A maker of indoor circuit breakers for 11 kV distribution networks needs a medium voltage vacuum interrupter: the sealed one-pole switch that carries the load current and breaks faults. Each breaker carries three. Its pole and drive already exist, so the tube must fit them. Crews can't open the tube; they must see from outside when its contacts are worn out. Both ends need a hold for a spanner, so that tightening doesn't strain the seals. It is a mid-priced product: cost counts, but never ahead of a lasting vacuum.

| Subject | Target or limit |
|---|---|
| Volume | 6,000 tubes a year |
| Voltage | 12 kV, 50 Hz; withstand 28 kV, impulse 75 kV (IEC 62271-1) |
| Continuous current | 1,250 A, at most 25 W lost |
| Fault | Break 31.5 kA; stay shut at 80 kA peak |
| Outside insulation, end to end | Clearance at least 120 mm, creepage at least 240 mm |
| Diameter | At most 155 mm |
| Length between terminal faces, shut | At most 360 mm |
| Mass | At most 8 kg |
| Life | 25,000 operations |
| Drive | 12 mm stroke, up to 3 mm overshoot, about 1 m/s; contact spring 3,000 N |
| Fixed end | M16 bolt, supplied with the tube, through pole head and washer, together 15 to 31 mm thick; 50 N·m |
| Moving end | M16 x 2 stud of the drive rod, entering up to 25 mm, clamps a flexible link; a 72 mm ring centres the tube |

The designer's answer:

**What the tube must bear**

Closing is the heaviest steady load. The spring gives 3,000 N. Air adds 0.101 N/mm² x π/4 x 55² = 240 N on the mean area of the bellows, less about 30 N (estimate) that the stretched bellows pulls back. I size the contacts for 3.2 kN.

At 80 kA the current squeezes through a small spot and pushes the contacts apart. For one spot of 1 mm radius this is 10⁻⁷ x 80,000² x ln(32/1) = 2.2 kN, so the spring should hold them shut.

The spring's force runs from stem to stem into the pole head and bypasses the envelope. The envelope bears air pressure and the shrinkage after brazing.

**Where the arc burns, and what insulates**

| Choice | Option | Result |
|---|---|---|
| Envelope | One alumina tube with a shield inside; 155 mm outside, to keep nearly the same room round the contacts | 260 mm between the caps needs 4.5 kg of alumina, against 1.9 kg for two small plain tubes. Even if the chamber's 1 kg of copper were saved whole, the tube passes 8 kg |
| | **Bare copper chamber between two insulators** | The chamber is both wall and vapour shield |
| Insulators | Plain, 120 mm each for creepage | Tube grows by 70 mm to 392 mm: too long |
| | **Ribbed, 85 mm each** | 322 mm |
| Contacts | Plain discs | At 31.5 kA the arc contracts and melts one spot |
| | Spiral discs | Lower resistance, but a contracted arc runs round and wears the rim |
| | **Slotted cups with an axial field** | The arc stays spread over the face; the longer current path costs some heat |

The chamber is 138 mm across with a 2.5 mm wall. Its bore stands 34.5 mm from the 64 mm contacts. Hoop stress from the air is 0.1 x 69 / 2.5 = 2.8 MPa; how far the soft shoulders bend is still to be calculated. The seam lies 15 mm to the fixed side of the contact faces, while the gap opens to the other side, so the arc faces unbroken copper.

**Making the current turn**

Each contact is a copper cup with six slots, sawn at 25° to its rim. The fingers lead the current about a quarter turn round the axis. Two identical cups, face to face, add their fields: about 4 µT per ampere in the gap, an estimate still to be tested.

A copper-chromium disc, 5 mm thick, closes each cup. Its twelve radial slots cut eddy currents. A pin lays every second one over a slot of the cup, so that the disc doesn't short the fingers.

The slotted wall is soft after brazing and mustn't carry the closing force. A stainless spool inside the cup does: 3,200 N / 360 mm² = 9 MPa at its waist. New discs touch only on a 36 mm face, inside the spool's 38 mm flange. Each may wear by 1.5 mm, but the bevel is only 0.5 mm deep where the wall begins, so worn discs load the wall: the bevel must be deeper, or the wall shown to bear it. Steel also leaves most of the current to the fingers.

**Stems within the mass limit**

Both stems are copper: 38 mm on the fixed side; 32 mm at the moving neck and 40 mm where it is guided. The neck runs at 1,250 / 800 = 1.6 A/mm². Stems of 50 mm would run cooler but add about 1.7 kg and break the mass limit.

Threads are blind, so they can't leak. The M16 x 55 bolt enters the fixed stem by 24 to 40 mm, depending on the pole head; the thread is 44 mm deep.

**Moving without leaking or twisting**

A hydroformed bellows of 316L, 62 mm across with 20 folds, seals the stem. It is 70 mm long when free, 73.5 mm shut and 61.5 mm open. The stroke is 17% of its free length. Overshoot squeezes it to 58.5 mm and wear stretches it to 76.5 mm; its fatigue sum must cover both.

A round bush would let the drive rod twist the bellows. The stem therefore has two flats in a 39.5 mm long guide, and two keys hold the guide in the collar. Twist is 0.03/8.5 + 0.03/30 rad, about 0.3° each way. Most of the guide sits inside the bellows and adds no length.

The drive stops its own stroke. The ends of the flats meet the guide only at 16.5 mm: 12 of stroke, 3 of overshoot and 1.5 for scatter in the brazed stack.

**Steel, copper and alumina in one furnace**

From brazing heat, a steel cap would shrink about 10 x 10⁻⁶ x 760 K x 46 mm = 0.35 mm more on its radius than the alumina. Joined directly, it could crack the ceramic. Each cap therefore stands on the edge of a wall turned to 1 mm, on a soft copper ring. The same ring serves at all four insulator ends: it centres the stack, keeps vapour off the alumina and shields the brazed edges with a rolled lip.

**Pieces at 6,000 tubes a year**

| Piece | Material | Process, and what it asks |
|---|---|---|
| Chamber halves | Oxygen-free copper | Deep drawn, ends turned; tight-side bends of two thicknesses |
| Skirts and end shields, 4 | Oxygen-free copper | Drawn; 24,000 a year from one tool |
| Caps; bellows shield | Stainless 304L | Drawn and pierced, nickel plated for the braze |
| Insulators | Alumina | Pressed, turned green, fired, ground, glazed, ends metallised for the braze; rounded ribs, ground seats |
| Stems | Oxygen-free copper | Turned, flats milled |
| Contact cups | Oxygen-free copper | Forged, turned; plane slots for a saw |
| Contact discs | Copper-chromium | Pressed, sintered, turned, slotted |
| Supports, collar | Stainless 304L | Turned, nickel plated |
| Guide | PPS with 40% glass | Moulded with draft; bore milled parallel |
| Terminal cover; label | TPE; polyester film | Moulded; die cut |

Bought: ISO 2338 pins 2 x 6, ISO 7380 screws M3 x 8 with thread lock, the ISO 4017 bolt and a getter strip. The rings and caps round the conductor are non-magnetic.

**Two furnace runs**

1. Spot weld the getter into the fixed cap. Braze the two end groups, each with its stem, contact, end shield and cap; the moving one also has bellows, its shield and the collar. A steel master of the guide lines up the collar's keyways with the stem's flats.
2. Stack moving group, insulator, skirt, chamber body, lid, skirt, insulator and fixed group upright. Pilots and registers centre them.
3. Pump down and braze shut in a cooler run, near 800 °C.
4. Engrave the wear marks 3 mm outside the collar, which removes the stack's error in length. Silver plate the terminal faces, then screw in the guide.
5. Condition and test; fit label, cover and bolt; pack with the safety sheet.

**Check against the brief**

| Target | Verdict |
|---|---|
| 28 kV, 75 kV impulse | To be tested; the open gap is 12 mm |
| 25 W at 1,250 A | To be tested; estimate 1,250² x 14 µΩ = 22 W, part of it where the discs touch |
| 31.5 kA, 80 kA peak | To be tested |
| Clearance 120 mm | Met: 2 x 85 = 170 mm |
| Creepage 240 mm | Met: about 264 mm over the ribs |
| Diameter 155 mm | Met: 138.3 mm over the label |
| Length 360 mm | Met: 321.5 mm |
| Mass 8 kg | Met: about 7 kg |
| 25,000 operations | To be tested, the bellows above all |
| Lasting vacuum | Not shown: set the leak rate from the tube's life, then test every tube |
| Drive | Travel not shown: 16.5 mm free, so 15 mm is left after an assumed 1.5 mm of scatter, against 15 mm needed; add up the stack's tolerances or lengthen the flats; 1 m/s to be tested |
| Terminals, ring | Sizes met: M16 at both ends, 28 mm deep for the 25 mm stud, collar 72 mm; 50 N·m in soft copper to be tested |
| Spanner hold | Flats for 27 mm fixed, 36 mm moving; strength open: all 50 N·m would press the fixed edges at 1.5 x 50,000 / (12 x 6.5²) = 148 MPa and could dent soft copper. Find the spanner's true share, or cut deeper flats |
| Visible wear | Met: the marks reach the collar's face after 3 mm |
| 6,000 a year, mid price | Processes suit the volume; not costed, so pieces and furnace time need pricing |

Weak spots that remain:

- The fingers' roots run at up to 3.5 A/mm², the most heavily loaded copper in the tube.
- The axial field drops slightly below 4 µT per ampere at full overshoot; the breaking tests must include that gap.
- The alumina keeps an estimated 75 MPa after cooling, to be proved on the first tubes; if any crack, the caps need thinner walls.
- A worn or leaking tube is replaced whole.

One hazard I don't accept: the bare chamber floats at about half the voltage with the contacts open, nearer all of it with them shut, and must be treated as live, even with both terminals earthed, as it stays insulated. A safety sheet packed with each tube therefore has crews isolate the breaker, earth both terminals and then discharge the chamber with an earthing stick before they touch the tube. Before release, the breaker's service manual must repeat these steps, and its drawings must put the chamber behind an interlocked door. That guard is still missed: the breaker's maker has to settle where the door stands, well clear of the live chamber, and how its interlock keeps it shut until the breaker is isolated. The model has neither the door nor the sheet yet.

design.py (build123d, millimetres) builds the pieces and their assembly, and ends with product, the parts list, where each made piece names the folder of its shop programs. Its other words: bodies: what moves as one, the first standing still; joins: how the copies of a body hold; joints: a tree, each at 0 in the pose drawn; stops: copies that meet at the end of a range; springs: their two ends; order: each copy with the way it comes from, and how far; show: about six seconds of the product at work; stands: false if it is held, hung or bolted down; mounted: what a wall, door or bench holds; comes_out: pulls right out; part_of: the larger machine; yearly: how many are made in a year; spec: the ratings, loads, sizes and flows of such a product; tools: tool points with their payload; fills: oil, gas, sand, potting or vacuum in a vessel, not drawn.

FILE: design.py
"""Vacuum interrupter, 12 kV 1250 A, with an exposed copper arcing chamber. Contacts closed."""
from math import degrees, radians, tan

from build123d import *


# Round pieces are built about z. A station is a distance from the contact faces toward either end.
STROKE, EROSION = 12, 3  # contact gap, and wear of both discs together
OVERTRAVEL, SCATTER = 3, 1.5  # the breaker's overshoot on opening, and the brazed stack's error in length
TRAVEL = STROKE + OVERTRAVEL + SCATTER
BRAZE = 0.2  # play of a brazed spigot, on its diameter
EDGE = 0.5  # usual chamfer
DRAFT = 0.6  # degrees on the mouldings

# Arcing chamber: two drawn halves that meet in a rebate
CHAMBER_D, CHAMBER_R = 138, 5
CHAMBER_T = 2.5
BARREL_Z, SHOULDER_Z = 31, 37.5
NECK_Z, NECK_D = 44, 93
SEAM_X, SEAM_EDGE = 15, 0.3
REBATE_D, REBATE_L = CHAMBER_D - CHAMBER_T, 4

# Insulator
INSULATOR_D, INSULATOR_L = 106, 85
GROOVES, RIB_PITCH, GROOVE_DEPTH, GROOVE_W, RIB_FLANK, RIB_R = 13, 6, 3, 3.6, 12, 1.2
INSULATOR_BORE, INSULATOR_EDGE, SEAT_D, SEAT_L = 86, 2, 87, 6  # a ground seat at each end, chamfered clear of the skirt's bend

# Skirt and end shield: one soft copper ring, which centres the stack and cushions each seal on the alumina
SKIRT_RIM_D, SKIRT_T = 99, 1.5
PILOT_D, PILOT_L = SEAT_D - 1, 4  # grows to within 0.25 of its seat at brazing heat
SLEEVE_D, SKIRT_L, SKIRT_R = 82, 10, 1.6
REGISTER = 0.5  # depth of the recess that takes a neck or a cap
LIP_D, LIP_L, LIP_R, LIP_EDGE = 72, 4, 1.2, 1  # the lip is rolled back and rounded, to keep cut edges out of the field

# Caps: each stands on the edge of a thin wall, which bends as the steel shrinks more than the alumina
CAP_D, CAP_TOP_D, CAP_H, CAP_SIDE_H, CAP_R = NECK_D, 74, 8, 6, 2.5
CAP_T, CAP_WALL = 2, 1
GETTER_L, GETTER_W, GETTER_T, GETTER_AT = 25, 8, 0.3, 29

# Axial-field contact
CONTACT_D, SPIGOT_D = 64, 10
DISC_T, DISC_FACE_D, DISC_BEVEL, DISC_R = 5, 36, 1, 1
DISC_SLOTS, DISC_SLOT_W, DISC_SLOT_AT = 12, 2.5, 13
CUP_H, CUP_SIDE_H, CUP_BASE_D, CUP_BORE, CUP_DEPTH, CUP_R, CUP_BACK_R = 27, 23, 40, 50, 16, 2, 6
CUP_SLOTS, CUP_SLOT_W, CUP_SLOT_ANGLE, CUP_SLOT_ROOT, CUP_SLOT_Z = 6, 2, 25, 12, 7.5
MOUTH_W, MOUTH_DEPTH = 2.5, 1  # a groove along each slot's mouth blunts the finger's tip
MOUTH_AT = (CUP_SLOT_Z - MOUTH_DEPTH) / tan(radians(CUP_SLOT_ANGLE))
SUPPORT_D, SUPPORT_WAIST, SUPPORT_FLANGE, SUPPORT_SPIGOT, VENT_D = 38, 22, 4, 2, 5
PIN_D, PIN_L, PIN_HOLE, PIN_PROUD = 2, 6, 2.2, 1.5  # ISO 2338
PIN_ANGLE = 11  # the pin lays a slot of the disc over each slot of the cup, so that no ring is closed
PIN_PLACE = Rot(Z=PIN_ANGLE) * Pos(X=(CONTACT_D + CUP_BORE) / 4)

# Bellows and its shield
BELLOWS_D, BELLOWS_BORE, BELLOWS_L = 62, 48, 73.5
BELLOWS_FREE, BELLOWS_FOLDS, BELLOWS_PLY = 70, 20, 0.15  # stretched when shut and squeezed when open
CUFF_L = 2.5  # plain end of the bellows, lap brazed on a spigot of stem or collar
CUFF_SEAT_D, CUFF_SEAT_L = BELLOWS_BORE - BRAZE, CUFF_L + EDGE
SHIELD_D, SHIELD_H, SHIELD_T, SHIELD_R, SHIELD_EDGE = 68, 22, 0.8, 2, 0.35

# Stems
MOVING_D, STUB_L, STUB_EDGE = 40, 14, 2.5
MOVING_FLATS, MOVING_NECK_D, FIXED_D, STEM_SPIGOT = 36, 32, 38, 8
MARK_DEPTH = 0.3
TERMINAL_D, TERMINAL_L = 30, 17.5  # under the cover
TERMINAL_FLATS, TERMINAL_FLATS_L, TERMINAL_LAND = 27, 12, 3.5  # for an ISO 272 spanner
THREAD, PITCH, BOLT_OUT = 16, 2, 31
BOLT_L, BOLT_AF, BOLT_HEAD = 55, 24, 10
MOVING_THREAD_L, FIXED_THREAD_L, DRILL_PAST, DRILL_POINT = 28, 44, 7, 140  # ISO 261 M16 x 2 in both terminals

# Collar and guide
COLLAR_D, COLLAR_L = 72, 12
COLLAR_SPIGOT = CAP_T + CUFF_SEAT_L
COLLAR_BORE, COLLAR_LEAD, RECESS_D, RECESS_DEPTH = 45, 1, 67, 6
GUIDE_D, GUIDE_FLANGE, GUIDE_L, GUIDE_R = 66, 3.5, 36, 0.8
GUIDE_PLAY, KEY_PLAY = 0.1, 0.06  # on the rounds; on the flats and keys
RELIEF_W, RELIEF_R = 29, 6  # the bore's corners, through which the bellows breathes
KEY_W, KEY_H, KEY_SPAN, KEYWAY_DEPTH = 4, 2.5, 60, 3
SCREWS, SCREW_CIRCLE, SCREW_D, SCREW_L, SCREW_HOLE = 4, 58, 3, 8, 3.4
MOAT_D, MOAT_DEPTH = 4, 1
SCREW_PITCH, SCREW_HEAD_D, SCREW_HEAD_H, SCREW_KEY = 0.5, 5.7, 1.65, 2  # ISO 7380 M3
SCREW_PLACES = PolarLocations(SCREW_CIRCLE / 2, SCREWS, 45).locations

# Terminal cover and label
COVER_T, COVER_DEPTH, COVER_R = 0.9, 17, 0.5
COVER_HOLE, COVER_GRIP = 17, 0.6
LABEL_W, LABEL_L, LABEL_T, LABEL_R, LABEL_X = 25, 58, 0.25, 1, -6
LABEL_ARC = degrees(2 * LABEL_L / (CHAMBER_D + LABEL_T))

# Stations
INSULATOR_Z = NECK_Z + SKIRT_T - REGISTER
INSULATOR_END = INSULATOR_Z + INSULATOR_L
CAP_Z = INSULATOR_END + SKIRT_T - REGISTER
CAP_TOP = CAP_Z + CAP_H
CAP_FLOOR = CAP_TOP - CAP_T
BELLOWS_Z = CAP_FLOOR - BELLOWS_L
COLLAR_END = CAP_TOP + COLLAR_L
GUIDE_Z = COLLAR_END - RECESS_DEPTH
STEM_Z = DISC_T + CUP_H
STEM_TIP = STEM_Z - STEM_SPIGOT
FLATS_Z = GUIDE_Z - GUIDE_L - TRAVEL  # the flats' ends save the bellows in handling; the breaker stops short of them
MOVING_END = COLLAR_END + STUB_L
FIXED_END = CAP_TOP + TERMINAL_L

ON_BASE = (Align.CENTER, Align.CENTER, Align.MIN)
HANGING = (Align.CENTER, Align.CENTER, Align.MAX)


def corners(sketch, *places):
    """The corners of a half section that lie at these (radius, z)."""
    return [sketch.vertices().sort_by_distance(place)[0] for place in places]


def drawn(outline, radii, t):
    """A drawn shell: its outer line from the hole to the rim, the radii there, and its thickness."""
    with BuildPart() as shell:
        with BuildSketch(Plane.XZ):
            with BuildLine():
                FilletPolyline(*outline, radius=radii)
                offset(amount=t, side=Side.RIGHT)
            make_face()
        revolve(axis=Axis.Z)
    return shell.part


def chamber_form(rim_z):
    outline = [(NECK_D / 2, NECK_Z), (NECK_D / 2, SHOULDER_Z), (CHAMBER_D / 2, BARREL_Z), (CHAMBER_D / 2, rim_z)]
    return outline, [CHAMBER_R, CHAMBER_R + CHAMBER_T], CHAMBER_T


def cap_form(hole_d):
    r = CAP_D / 2 - CAP_WALL + CAP_T
    return [(hole_d / 2, CAP_H), (CAP_TOP_D / 2, CAP_H), (r, CAP_SIDE_H), (r, 0)], [CAP_R + CAP_T] * 2, CAP_T


FIXED_CAP_FORM = cap_form(TERMINAL_D + BRAZE)
MOVING_CAP_FORM = cap_form(BELLOWS_BORE)
SKIRT_FORM = ([(LIP_D / 2, SKIRT_L - LIP_L), (LIP_D / 2, SKIRT_L), (SLEEVE_D / 2, SKIRT_L), (PILOT_D / 2, PILOT_L), (PILOT_D / 2, 0),
               (SKIRT_RIM_D / 2, 0)], [LIP_R + SKIRT_T, LIP_R + SKIRT_T, SKIRT_R + SKIRT_T, SKIRT_R], SKIRT_T)
SHIELD_FORM = ([((MOVING_NECK_D + BRAZE) / 2, SHIELD_T), (SHIELD_D / 2, SHIELD_T), (SHIELD_D / 2, SHIELD_T - SHIELD_H)],
               [SHIELD_R + SHIELD_T], SHIELD_T)


def make_chamber_body():
    with BuildPart() as body:
        add(drawn(*chamber_form(-SEAM_X)))
        chamfer(body.edges().group_by(Axis.Z)[0].sort_by(SortBy.LENGTH)[-1], SEAM_EDGE)
        with BuildSketch(Plane.XY.offset(-SEAM_X)):  # spigot
            Circle((REBATE_D - BRAZE) / 2)
            Circle(CHAMBER_D / 2 - CHAMBER_T, mode=Mode.SUBTRACT)
        extrude(amount=-(REBATE_L - BRAZE))
        chamfer(body.edges().group_by(Axis.Z)[0].sort_by(SortBy.LENGTH)[-1], EDGE)
    return body.part


def make_chamber_lid():
    with BuildPart() as lid:
        add(drawn(*chamber_form(SEAM_X)))
        chamfer(lid.edges().group_by(Axis.Z)[0].sort_by(SortBy.LENGTH)[-1], SEAM_EDGE)
        with Locations((0, 0, SEAM_X)):  # socket
            Cylinder(REBATE_D / 2, REBATE_L, align=ON_BASE, mode=Mode.SUBTRACT)
    return lid.part


def make_insulator(ground=True):
    with BuildPart() as insulator:
        with BuildSketch(Plane.XZ) as section:
            with Locations((INSULATOR_BORE / 2, 0)):
                Rectangle((INSULATOR_D - INSULATOR_BORE) / 2, INSULATOR_L, align=Align.MIN)
            with Locations((INSULATOR_D / 2, INSULATOR_L / 2)), GridLocations(0, RIB_PITCH, 1, GROOVES):
                Trapezoid(GROOVE_W, GROOVE_DEPTH, 90 - RIB_FLANK, rotation=90, align=(Align.CENTER, Align.MIN), mode=Mode.SUBTRACT)
            _, roots, tips = section.vertices().group_by(Axis.X)
            fillet(roots + tips, RIB_R)
            chamfer(section.vertices().group_by(Axis.X)[0], INSULATOR_EDGE)
        revolve(axis=Axis.Z)
        if ground:
            with Locations((0, 0, 0), (0, 0, INSULATOR_L)):
                Cylinder(SEAT_D / 2, 2 * SEAT_L, mode=Mode.SUBTRACT)
    return insulator.part


def make_skirt():
    with BuildPart() as skirt:
        add(drawn(*SKIRT_FORM))
        fillet(skirt.edges().sort_by_distance((0, LIP_D / 2, SKIRT_L - LIP_L))[0], LIP_EDGE)
        with Locations((0, 0, REGISTER - SKIRT_T)):
            Cylinder((NECK_D + BRAZE) / 2, SKIRT_T, align=HANGING, mode=Mode.SUBTRACT)
    return skirt.part


def cap(form):
    with BuildPart() as cup:
        add(drawn(*form))
        Cylinder(CAP_D / 2, CAP_H, align=ON_BASE, mode=Mode.INTERSECT)  # the wall is turned thin
    return cup.part


def make_fixed_cap():
    return cap(FIXED_CAP_FORM)


def make_moving_cap():
    return cap(MOVING_CAP_FORM)


def make_bellows_shield():
    with BuildPart() as shield:
        add(drawn(*SHIELD_FORM))
        fillet(shield.edges().group_by(Axis.Z)[0].filter_by(GeomType.CIRCLE), SHIELD_EDGE)
    return shield.part


def make_bellows():
    with BuildPart() as bellows:
        Cylinder(BELLOWS_D / 2, BELLOWS_L, align=ON_BASE)
        Hole(BELLOWS_BORE / 2)
    return bellows.part


def make_contact_disc():
    r = CONTACT_D / 2
    with BuildPart() as disc:
        with BuildSketch(Plane.XZ) as section:
            Polygon((0, 0), (DISC_FACE_D / 2, 0), (r, DISC_BEVEL), (r, DISC_T), (0, DISC_T), align=None)
            fillet(corners(section, (r, DISC_BEVEL)), DISC_R)
        revolve(axis=Axis.Z)
        Hole(SPIGOT_D / 2)
        with BuildSketch():  # slots against eddy currents
            with PolarLocations(DISC_SLOT_AT + r / 2, DISC_SLOTS, PIN_ANGLE + 180 / DISC_SLOTS):
                SlotCenterToCenter(r, DISC_SLOT_W)
        extrude(amount=DISC_T, mode=Mode.SUBTRACT)
        with Locations(Pos(Z=DISC_T) * PIN_PLACE):
            Hole(PIN_HOLE / 2, PIN_PROUD + BRAZE)
    return disc.part


def make_contact_carrier():
    r = CONTACT_D / 2
    with BuildPart() as cup:
        with BuildSketch(Plane.XZ) as section:
            Polygon((0, CUP_DEPTH), (CUP_BORE / 2, CUP_DEPTH), (CUP_BORE / 2, 0), (r, 0), (r, CUP_SIDE_H),
                    (CUP_BASE_D / 2, CUP_H), (0, CUP_H), align=None)
            fillet(corners(section, (CUP_BORE / 2, CUP_DEPTH)), CUP_R)
            fillet(corners(section, (r, CUP_SIDE_H)), CUP_BACK_R)
        revolve(axis=Axis.Z)
        Hole(SPIGOT_D / 2)
        with Locations((0, 0, CUP_SLOT_Z)), PolarLocations(CUP_SLOT_ROOT + r / 2, CUP_SLOTS):  # slanted slots make the wall a coil
            Box(r, 3 * r, CUP_SLOT_W, rotation=(CUP_SLOT_ANGLE, 0, 0), mode=Mode.SUBTRACT)
        with PolarLocations(CUP_SLOT_ROOT + r / 2, CUP_SLOTS), Locations((0, -MOUTH_AT)):
            Box(r, MOUTH_W, MOUTH_DEPTH, align=ON_BASE, mode=Mode.SUBTRACT)
        with Locations(PIN_PLACE):
            Hole(PIN_HOLE / 2, PIN_L - PIN_PROUD)
    return cup.part


def make_support():
    with BuildPart() as spool:
        Cylinder((SPIGOT_D - BRAZE) / 2, CUP_DEPTH + 2 * SUPPORT_SPIGOT)
        chamfer(spool.edges().filter_by(GeomType.CIRCLE), EDGE)
        Cylinder(SUPPORT_WAIST / 2, CUP_DEPTH)
        with Locations((0, 0, CUP_DEPTH / 2)):
            flange = Cylinder(SUPPORT_D / 2, SUPPORT_FLANGE, align=HANGING)
        mirror(flange, Plane.XY)
        Hole(VENT_D / 2)  # lets the room over the stem's spigot be pumped out
    return spool.part


def stem(inner_d, step_z, outer_d, end_z, end_edge, thread_l):
    """A stem: the carrier's spigot, two diameters, and a blind thread in its terminal."""
    spigot_r, core_r = (SPIGOT_D - BRAZE) / 2, (THREAD - PITCH) / 2
    floor_z, point = end_z - thread_l - DRILL_PAST, core_r / tan(radians(DRILL_POINT / 2))
    with BuildPart() as rod:
        with BuildSketch(Plane.XZ) as section:
            Polygon((0, STEM_TIP), (spigot_r, STEM_TIP), (spigot_r, STEM_Z), (inner_d / 2, STEM_Z), (inner_d / 2, step_z),
                    (outer_d / 2, step_z), (outer_d / 2, end_z), (core_r, end_z), (core_r, floor_z),
                    (0, floor_z - point), align=None)
            chamfer(corners(section, (spigot_r, STEM_TIP)), EDGE)
            chamfer(corners(section, (outer_d / 2, end_z)), end_edge)
        revolve(axis=Axis.Z)
        with Locations((0, 0, end_z)):
            CounterSinkHole(THREAD / 2, THREAD / 2 + EDGE, thread_l, 90)
    return rod.part


def flats(across, from_z, length):
    """What two flats take off a stem."""
    with BuildPart() as cheeks:
        with BuildSketch(Plane.XY.offset(from_z)):
            Rectangle(across, 2 * across)
            Rectangle(across, across, mode=Mode.SUBTRACT)
        extrude(amount=length)
    return cheeks.part


def make_fixed_stem():
    with BuildPart() as rod:
        add(stem(FIXED_D, CAP_FLOOR, TERMINAL_D, FIXED_END, EDGE, FIXED_THREAD_L))
        add(flats(TERMINAL_FLATS, FIXED_END - TERMINAL_LAND, -TERMINAL_FLATS_L), mode=Mode.SUBTRACT)
    return rod.part


def make_moving_stem():
    """The drive rod bolts the breaker's flexible link on the silvered end face."""
    across = MOVING_FLATS - KEY_PLAY
    with BuildPart() as rod:
        add(stem(MOVING_NECK_D, BELLOWS_Z, MOVING_D - GUIDE_PLAY, MOVING_END, STUB_EDGE, MOVING_THREAD_L))
        with Locations((0, 0, BELLOWS_Z)):  # spigot for the bellows' inner cuff
            Cylinder(CUFF_SEAT_D / 2, CUFF_SEAT_L, align=ON_BASE)
        chamfer(rod.edges().sort_by_distance((0, CUFF_SEAT_D / 2, BELLOWS_Z + CUFF_SEAT_L))[0], EDGE)
        add(flats(across, FLATS_Z, MOVING_END - FLATS_Z), mode=Mode.SUBTRACT)  # for the guide and an ISO 272 spanner of 36
        with BuildSketch(Plane.YZ):  # wear mark on each flat: the discs are spent when it reaches the collar's face
            with Locations((0, COLLAR_END + EROSION)), GridLocations(across, 0, 2, 1):
                RegularPolygon(MARK_DEPTH, 4)
        extrude(amount=MOVING_D / 2, both=True, mode=Mode.SUBTRACT)
    return rod.part


def make_collar():
    with BuildPart() as collar:
        Cylinder(COLLAR_D / 2, COLLAR_L, align=ON_BASE)
        chamfer(collar.edges().filter_by(GeomType.CIRCLE), EDGE)
        Cylinder(CUFF_SEAT_D / 2, COLLAR_SPIGOT, align=HANGING)  # spigot for the cap and the bellows' outer cuff
        chamfer(collar.edges().sort_by(Axis.Z)[0], EDGE)
        with Locations((0, 0, COLLAR_L)):
            CounterBoreHole(COLLAR_BORE / 2, RECESS_D / 2, RECESS_DEPTH)
        chamfer(collar.edges().sort_by_distance((0, 0, COLLAR_L - RECESS_DEPTH))[0], COLLAR_LEAD)
        with BuildSketch(Plane.XY.offset(COLLAR_L - RECESS_DEPTH)):  # keyways
            SlotCenterToCenter(KEY_SPAN, KEY_W)
        extrude(amount=-KEYWAY_DEPTH, mode=Mode.SUBTRACT)
        with Locations(*SCREW_PLACES):
            Hole(SCREW_D / 2)
            Cylinder(MOAT_D / 2, MOAT_DEPTH, align=ON_BASE, mode=Mode.SUBTRACT)  # keeps the filler out of the thread
    return collar.part


def make_guide():
    """Bears on the stem's flats all along its bore, and passes their torque to the collar by two keys."""
    with BuildPart() as guide:
        Cylinder(GUIDE_D / 2, GUIDE_FLANGE, align=ON_BASE)
        with BuildSketch():  # sleeve
            Circle((COLLAR_BORE - GUIDE_PLAY) / 2)
        extrude(amount=-GUIDE_L, taper=DRAFT)
        fillet(guide.edges().sort_by_distance((COLLAR_BORE / 2, 0, 0))[0], GUIDE_R)
        Box(KEY_SPAN, KEY_W - KEY_PLAY, KEY_H, align=HANGING)
        with BuildSketch():  # bore
            Circle(MOVING_D / 2)
            Rectangle(GUIDE_D, MOVING_FLATS, mode=Mode.INTERSECT)
            RectangleRounded(RELIEF_W, MOVING_FLATS, RELIEF_R)
        extrude(amount=GUIDE_L, both=True, mode=Mode.SUBTRACT)
        with Locations(*SCREW_PLACES):
            Hole(SCREW_HOLE / 2)
    return guide.part


def make_terminal_cover():
    """Soft, and stretched over the terminal to guard its face until the tube is installed."""
    floor_r = (TERMINAL_D - COVER_GRIP) / 2
    mouth_r = floor_r + COVER_DEPTH * tan(radians(DRAFT))
    with BuildPart() as cover:
        with BuildSketch(Plane.XZ) as section:
            Polygon((0, 0), (floor_r, 0), (mouth_r, -COVER_DEPTH), (mouth_r + COVER_T, -COVER_DEPTH),
                    (floor_r + COVER_T, COVER_T), (0, COVER_T), align=None)
            fillet(corners(section, (floor_r, 0)), COVER_R)
            fillet(corners(section, (floor_r + COVER_T, COVER_T)), COVER_R + COVER_T)
        revolve(axis=Axis.Z)
        Hole(COVER_HOLE / 2)
    return cover.part


def make_label():
    with BuildPart() as label:
        with BuildSketch(Plane.XZ):
            with Locations((CHAMBER_D / 2, 0)):
                Rectangle(LABEL_T, LABEL_W, align=(Align.MIN, Align.CENTER))
        revolve(axis=Axis.Z, revolution_arc=LABEL_ARC)
        fillet(label.edges().group_by(SortBy.LENGTH)[0], LABEL_R)
    return label.part


def make_getter():
    with BuildPart() as getter:
        Box(GETTER_W, GETTER_L, GETTER_T, align=HANGING)
    return getter.part


def make_contact_pin():
    with BuildPart() as pin:
        Cylinder(PIN_D / 2, PIN_L, align=ON_BASE)
    return pin.part


def make_terminal_bolt():
    with BuildPart() as bolt:
        with BuildSketch():
            RegularPolygon(BOLT_AF / 2, 6, major_radius=False)
        extrude(amount=BOLT_HEAD)
        Cone(BOLT_AF / 2 + BOLT_HEAD / tan(radians(30)), BOLT_AF / 2, BOLT_HEAD, align=ON_BASE, mode=Mode.INTERSECT)
        Cylinder(THREAD / 2, BOLT_L, align=HANGING)
        chamfer(bolt.edges().sort_by(Axis.Z)[0], EDGE)
    return bolt.part


def make_guide_screw():
    with BuildPart() as screw:
        Cylinder(SCREW_HEAD_D / 2, SCREW_HEAD_H, align=ON_BASE)
        fillet(screw.edges().sort_by(Axis.Z)[-1], 0.85 * SCREW_HEAD_H)
        Cylinder(SCREW_D / 2, SCREW_L, align=HANGING)
        with BuildSketch(Plane.XY.offset(SCREW_HEAD_H)):
            RegularPolygon(SCREW_KEY / 2, 6, major_radius=False)
        extrude(amount=-SCREW_KEY / 2, mode=Mode.SUBTRACT)
    return screw.part


AXIS_Z = CHAMBER_D / 2
FIXED = Location((0, 0, AXIS_Z), (0, 90, 0))
MOVING = Location((0, 0, AXIS_Z), (0, -90, 0))
INWARD = Rot(180, 0, 0)

if __name__ == "__main__":
    ends = (MOVING, FIXED)
    insulator, skirt, pin = make_insulator(), make_skirt(), make_contact_pin()
    disc, carrier, support, screw = make_contact_disc(), make_contact_carrier(), make_support(), make_guide_screw()
    assembly = Compound(children=[
        MOVING * make_chamber_body(),  # Chamber body-1
        FIXED * make_chamber_lid(),  # Chamber lid-1
        *[end * Pos(Z=INSULATOR_Z) * skirt for end in ends],  # Skirt
        *[end * Pos(Z=INSULATOR_Z) * insulator for end in ends],  # Insulator
        *[end * Pos(Z=INSULATOR_END) * INWARD * skirt for end in ends],  # End shield
        MOVING * Pos(Z=CAP_Z) * make_moving_cap(),  # Moving cap-1
        FIXED * Pos(Z=CAP_Z) * make_fixed_cap(),  # Fixed cap-1
        *[end * disc for end in ends],  # Contact disc
        *[end * Pos(Z=DISC_T) * carrier for end in ends],  # Contact carrier
        *[end * Pos(Z=DISC_T + CUP_DEPTH / 2) * support for end in ends],  # Support
        *[end * Pos(Z=DISC_T - PIN_PROUD) * PIN_PLACE * pin for end in ends],  # Contact pin
        MOVING * make_moving_stem(),  # Moving stem-1
        FIXED * make_fixed_stem(),  # Fixed stem-1
        MOVING * Pos(Z=BELLOWS_Z) * make_bellows(),  # Bellows-1
        MOVING * Pos(Z=BELLOWS_Z) * INWARD * make_bellows_shield(),  # Bellows shield-1
        MOVING * Pos(Z=CAP_TOP) * make_collar(),  # Collar-1
        MOVING * Pos(Z=GUIDE_Z) * make_guide(),  # Guide-1
        *[MOVING * Pos(Z=GUIDE_Z + GUIDE_FLANGE) * place * screw for place in SCREW_PLACES],  # Guide screw, thread lock
        FIXED * Pos(GETTER_AT, 0, CAP_FLOOR) * make_getter(),  # Getter-1
        FIXED * Pos(Z=FIXED_END) * make_terminal_cover(),  # Terminal cover-1
        FIXED * Pos(Z=FIXED_END + BOLT_OUT) * Rot(Z=90) * make_terminal_bolt(),  # Terminal bolt-1
        FIXED * Pos(Z=LABEL_X) * Rot(Z=180 - LABEL_ARC / 2) * make_label(),  # Label-1
    ])


def made(folder, material, finish):
    return {"folder": folder, "material": material, "finish": finish}


def put(copy, side, travel):
    """A step of assembly along the axis, from the fixed end (1) or the moving end (-1)."""
    return {"put": [copy], "from": [side, 0, 0], "travel": travel}


def brazed(*stack):
    """Each copy of a stack is brazed to the next in a vacuum furnace."""
    return [[a, b, "braze"] for a, b in zip(stack, stack[1:])]  # the silver-copper foil in each joint is not drawn


COPPER, STAINLESS = "copper OFHC", "stainless steel 304L"

product = {
    "name": "Medium voltage vacuum interrupter",
    "yearly": 6000,
    "part_of": "vacuum circuit breaker",
    "stands": False,
    "mounted": ["Fixed stem-1"],  # a ring of the breaker also centres the collar, sideways only
    "pieces": {
        "Chamber body": made("chamber_body", COPPER, "copper"),
        "Chamber lid": made("chamber_lid", COPPER, "copper"),
        "Skirt": made("skirt", COPPER, "copper"),
        "Insulator": made("insulator", "ceramic Al2O3", "white ceramic"),
        "End shield": made("skirt", COPPER, "copper"),
        "Moving cap": made("moving_cap", STAINLESS, "stainless steel"),
        "Fixed cap": made("fixed_cap", STAINLESS, "stainless steel"),
        "Contact disc": made("contact_disc", "copper-chromium contact", "copper"),
        "Contact carrier": made("contact_carrier", COPPER, "copper"),
        "Support": made("support", STAINLESS, "stainless steel"),
        "Moving stem": made("moving_stem", COPPER, "copper"),
        "Fixed stem": made("fixed_stem", COPPER, "copper"),
        "Bellows": made("bellows", "stainless steel 316L", "stainless steel"),
        "Bellows shield": made("bellows_shield", STAINLESS, "stainless steel"),
        "Collar": made("collar", STAINLESS, "stainless steel"),
        "Guide": made("guide", "PPS-GF40", "black plastic"),
        "Terminal cover": made("terminal_cover", "TPE", "black rubber"),
        "Label": made("label", "polyester film", "white plastic"),
        "Guide screw, thread lock": {"bought": f"ISO7380 M{SCREW_D}x{SCREW_L}", "finish": "stainless steel"},
        "Contact pin": {"bought": f"ISO2338 {PIN_D}x{PIN_L}", "material": STAINLESS, "finish": "stainless steel"},
        "Terminal bolt": {"bought": f"ISO4017 M{THREAD}x{BOLT_L}", "finish": "yellow zinc"},
        "Getter": {"bought": f"getter strip {GETTER_L} x {GETTER_W}, zirconium alloy on stainless", "material": STAINLESS,
                   "finish": "steel", "grams": 0.4},  # the material is its carrier's
    },
    "bodies": {"envelope": [], "bolt": ["Terminal bolt-1"],
               "moving contact": ["Moving stem-1", "Bellows shield-1", "Contact carrier-1", "Support-1", "Contact pin-1", "Contact disc-1"]},
    "joins": [
        *brazed("Bellows shield-1", "Moving stem-1", "Contact carrier-1", "Support-1", "Contact disc-1", "Contact carrier-1"),
        *brazed("Fixed stem-1", "Contact carrier-2", "Support-2", "Contact disc-2", "Contact carrier-2"),
        *brazed("Bellows-1", "Collar-1", "Moving cap-1", "End shield-1", "Insulator-1", "Skirt-1", "Chamber body-1",
                "Chamber lid-1", "Skirt-2", "Insulator-2", "End shield-2", "Fixed cap-1", "Fixed stem-1"),
        ["Getter-1", "Fixed cap-1", "weld"],  # spot weld
        ["Terminal cover-1", "Fixed stem-1", "press"],  # stretched on by hand, and pulled off before installation
        ["Label-1", "Chamber body-1", "glue"],
    ],
    # The breaker drives the stem and holds it open; worn discs let it sink up to EROSION below 0
    "joints": [{"name": "stroke", "type": "slide", "on": "envelope", "moves": "moving contact",
                "at": [-GUIDE_Z, 0, AXIS_Z], "axis": [-1, 0, 0], "range": [0, TRAVEL]},
               # The bolt comes out, and goes back in at 50 Nm through the breaker's conical washer and pole head, 15 to 31 thick in all
               {"name": "unscrew", "type": "screw", "on": "envelope", "moves": "bolt", "pitch": PITCH, "comes_out": True,
                "at": [FIXED_END, 0, AXIS_Z], "axis": [1, 0, 0], "range": [0, 360 * (BOLT_L - BOLT_OUT) / PITCH]}],
    "stops": [{"joint": "stroke", "at": 0, "between": ["Contact disc-1", "Contact disc-2"]},
              {"joint": "stroke", "at": TRAVEL, "between": ["Moving stem-1", "Guide-1"]}],
    # The bellows spans both bodies: its inner cuff is brazed vacuum-tight to the moving stem
    # The air inside it shuts a loose tube with 240 N, against 31 N of its own spring
    "springs": [{"copy": "Bellows-1", "from": ["envelope", [-CAP_FLOOR, 0, AXIS_Z]], "to": ["moving contact", [-BELLOWS_Z, 0, AXIS_Z]]}],
    "fills": [{"in": "Chamber body-1", "of": "vacuum", "litres": 1.6}],
    # Both end groups are brazed first; a steel master of the guide holds the collar's keyways in line with the stem's flats meanwhile.
    # The stack then stands upright, centred by its own pilots and registers, and is sealed in a second, cooler run
    "order": [
        {"group": "fixed end", "steps": [
            {"put": ["Fixed cap-1"]}, put("Getter-1", -1, 20), put("End shield-2", -1, 20), put("Fixed stem-1", -1, 50),
            put("Contact carrier-2", -1, 20), put("Support-2", -1, 30), put("Contact pin-2", -1, 20), put("Contact disc-2", -1, 20)]},
        {"group": "moving end", "steps": [
            {"put": ["Moving stem-1"]}, put("Bellows shield-1", 1, 80), put("Contact carrier-1", 1, 20), put("Support-1", 1, 30),
            put("Contact pin-1", 1, 20), put("Contact disc-1", 1, 20), put("Bellows-1", -1, 110), put("End shield-1", -1, 60),
            put("Moving cap-1", -1, 50), put("Collar-1", -1, 40)]},
        {"put": ["@moving end"]}, put("Insulator-1", 1, 140), put("Skirt-1", 1, 70), put("Chamber body-1", 1, 60),
        put("Chamber lid-1", 1, 30), put("Skirt-2", 1, 30), put("Insulator-2", 1, 30), put("@fixed end", 1, 140),
        put("Guide-1", -1, 70),
        {"put": [f"Guide screw, thread lock-{n + 1}" for n in range(SCREWS)], "from": [-1, 0, 0], "travel": 30},
        {"put": ["Label-1"], "from": [0, 0, 1], "travel": 20},
        put("Terminal cover-1", 1, 30), put("Terminal bolt-1", 1, 40),  # the bolt is only run in, for shipping
    ],
    "show": [{"move": {"stroke": gap}, "seconds": 1.5} for gap in (STROKE, 0, STROKE, 0)],
    "spec": {
        "volts": 12000, "amps": 1250, "hz": 50, "ka": 31.5, "bil_kv": 75, "watts_lost": 22, "cooling": "conduction through the stems",
        "size": [None, CHAMBER_D, CHAMBER_D], "grams": 7000,
        "loads": [{"on": "Moving stem-1", "newtons": 3000, "way": [1, 0, 0], "at": [-MOVING_END, 0, AXIS_Z]},  # the breaker's contact spring
                  {"in": "Chamber body-1", "bar": 1}],
        "mates": [["Fixed stem-1", "M16"], ["Moving stem-1", "M16"]],
        # The breaker's link, drive rod and centring ring come off too
        "swap": {"pull": [0, 0, 1], "grip": "Chamber body-1", "release": "Terminal bolt-1", "live": False, "tools": True},
    },
}
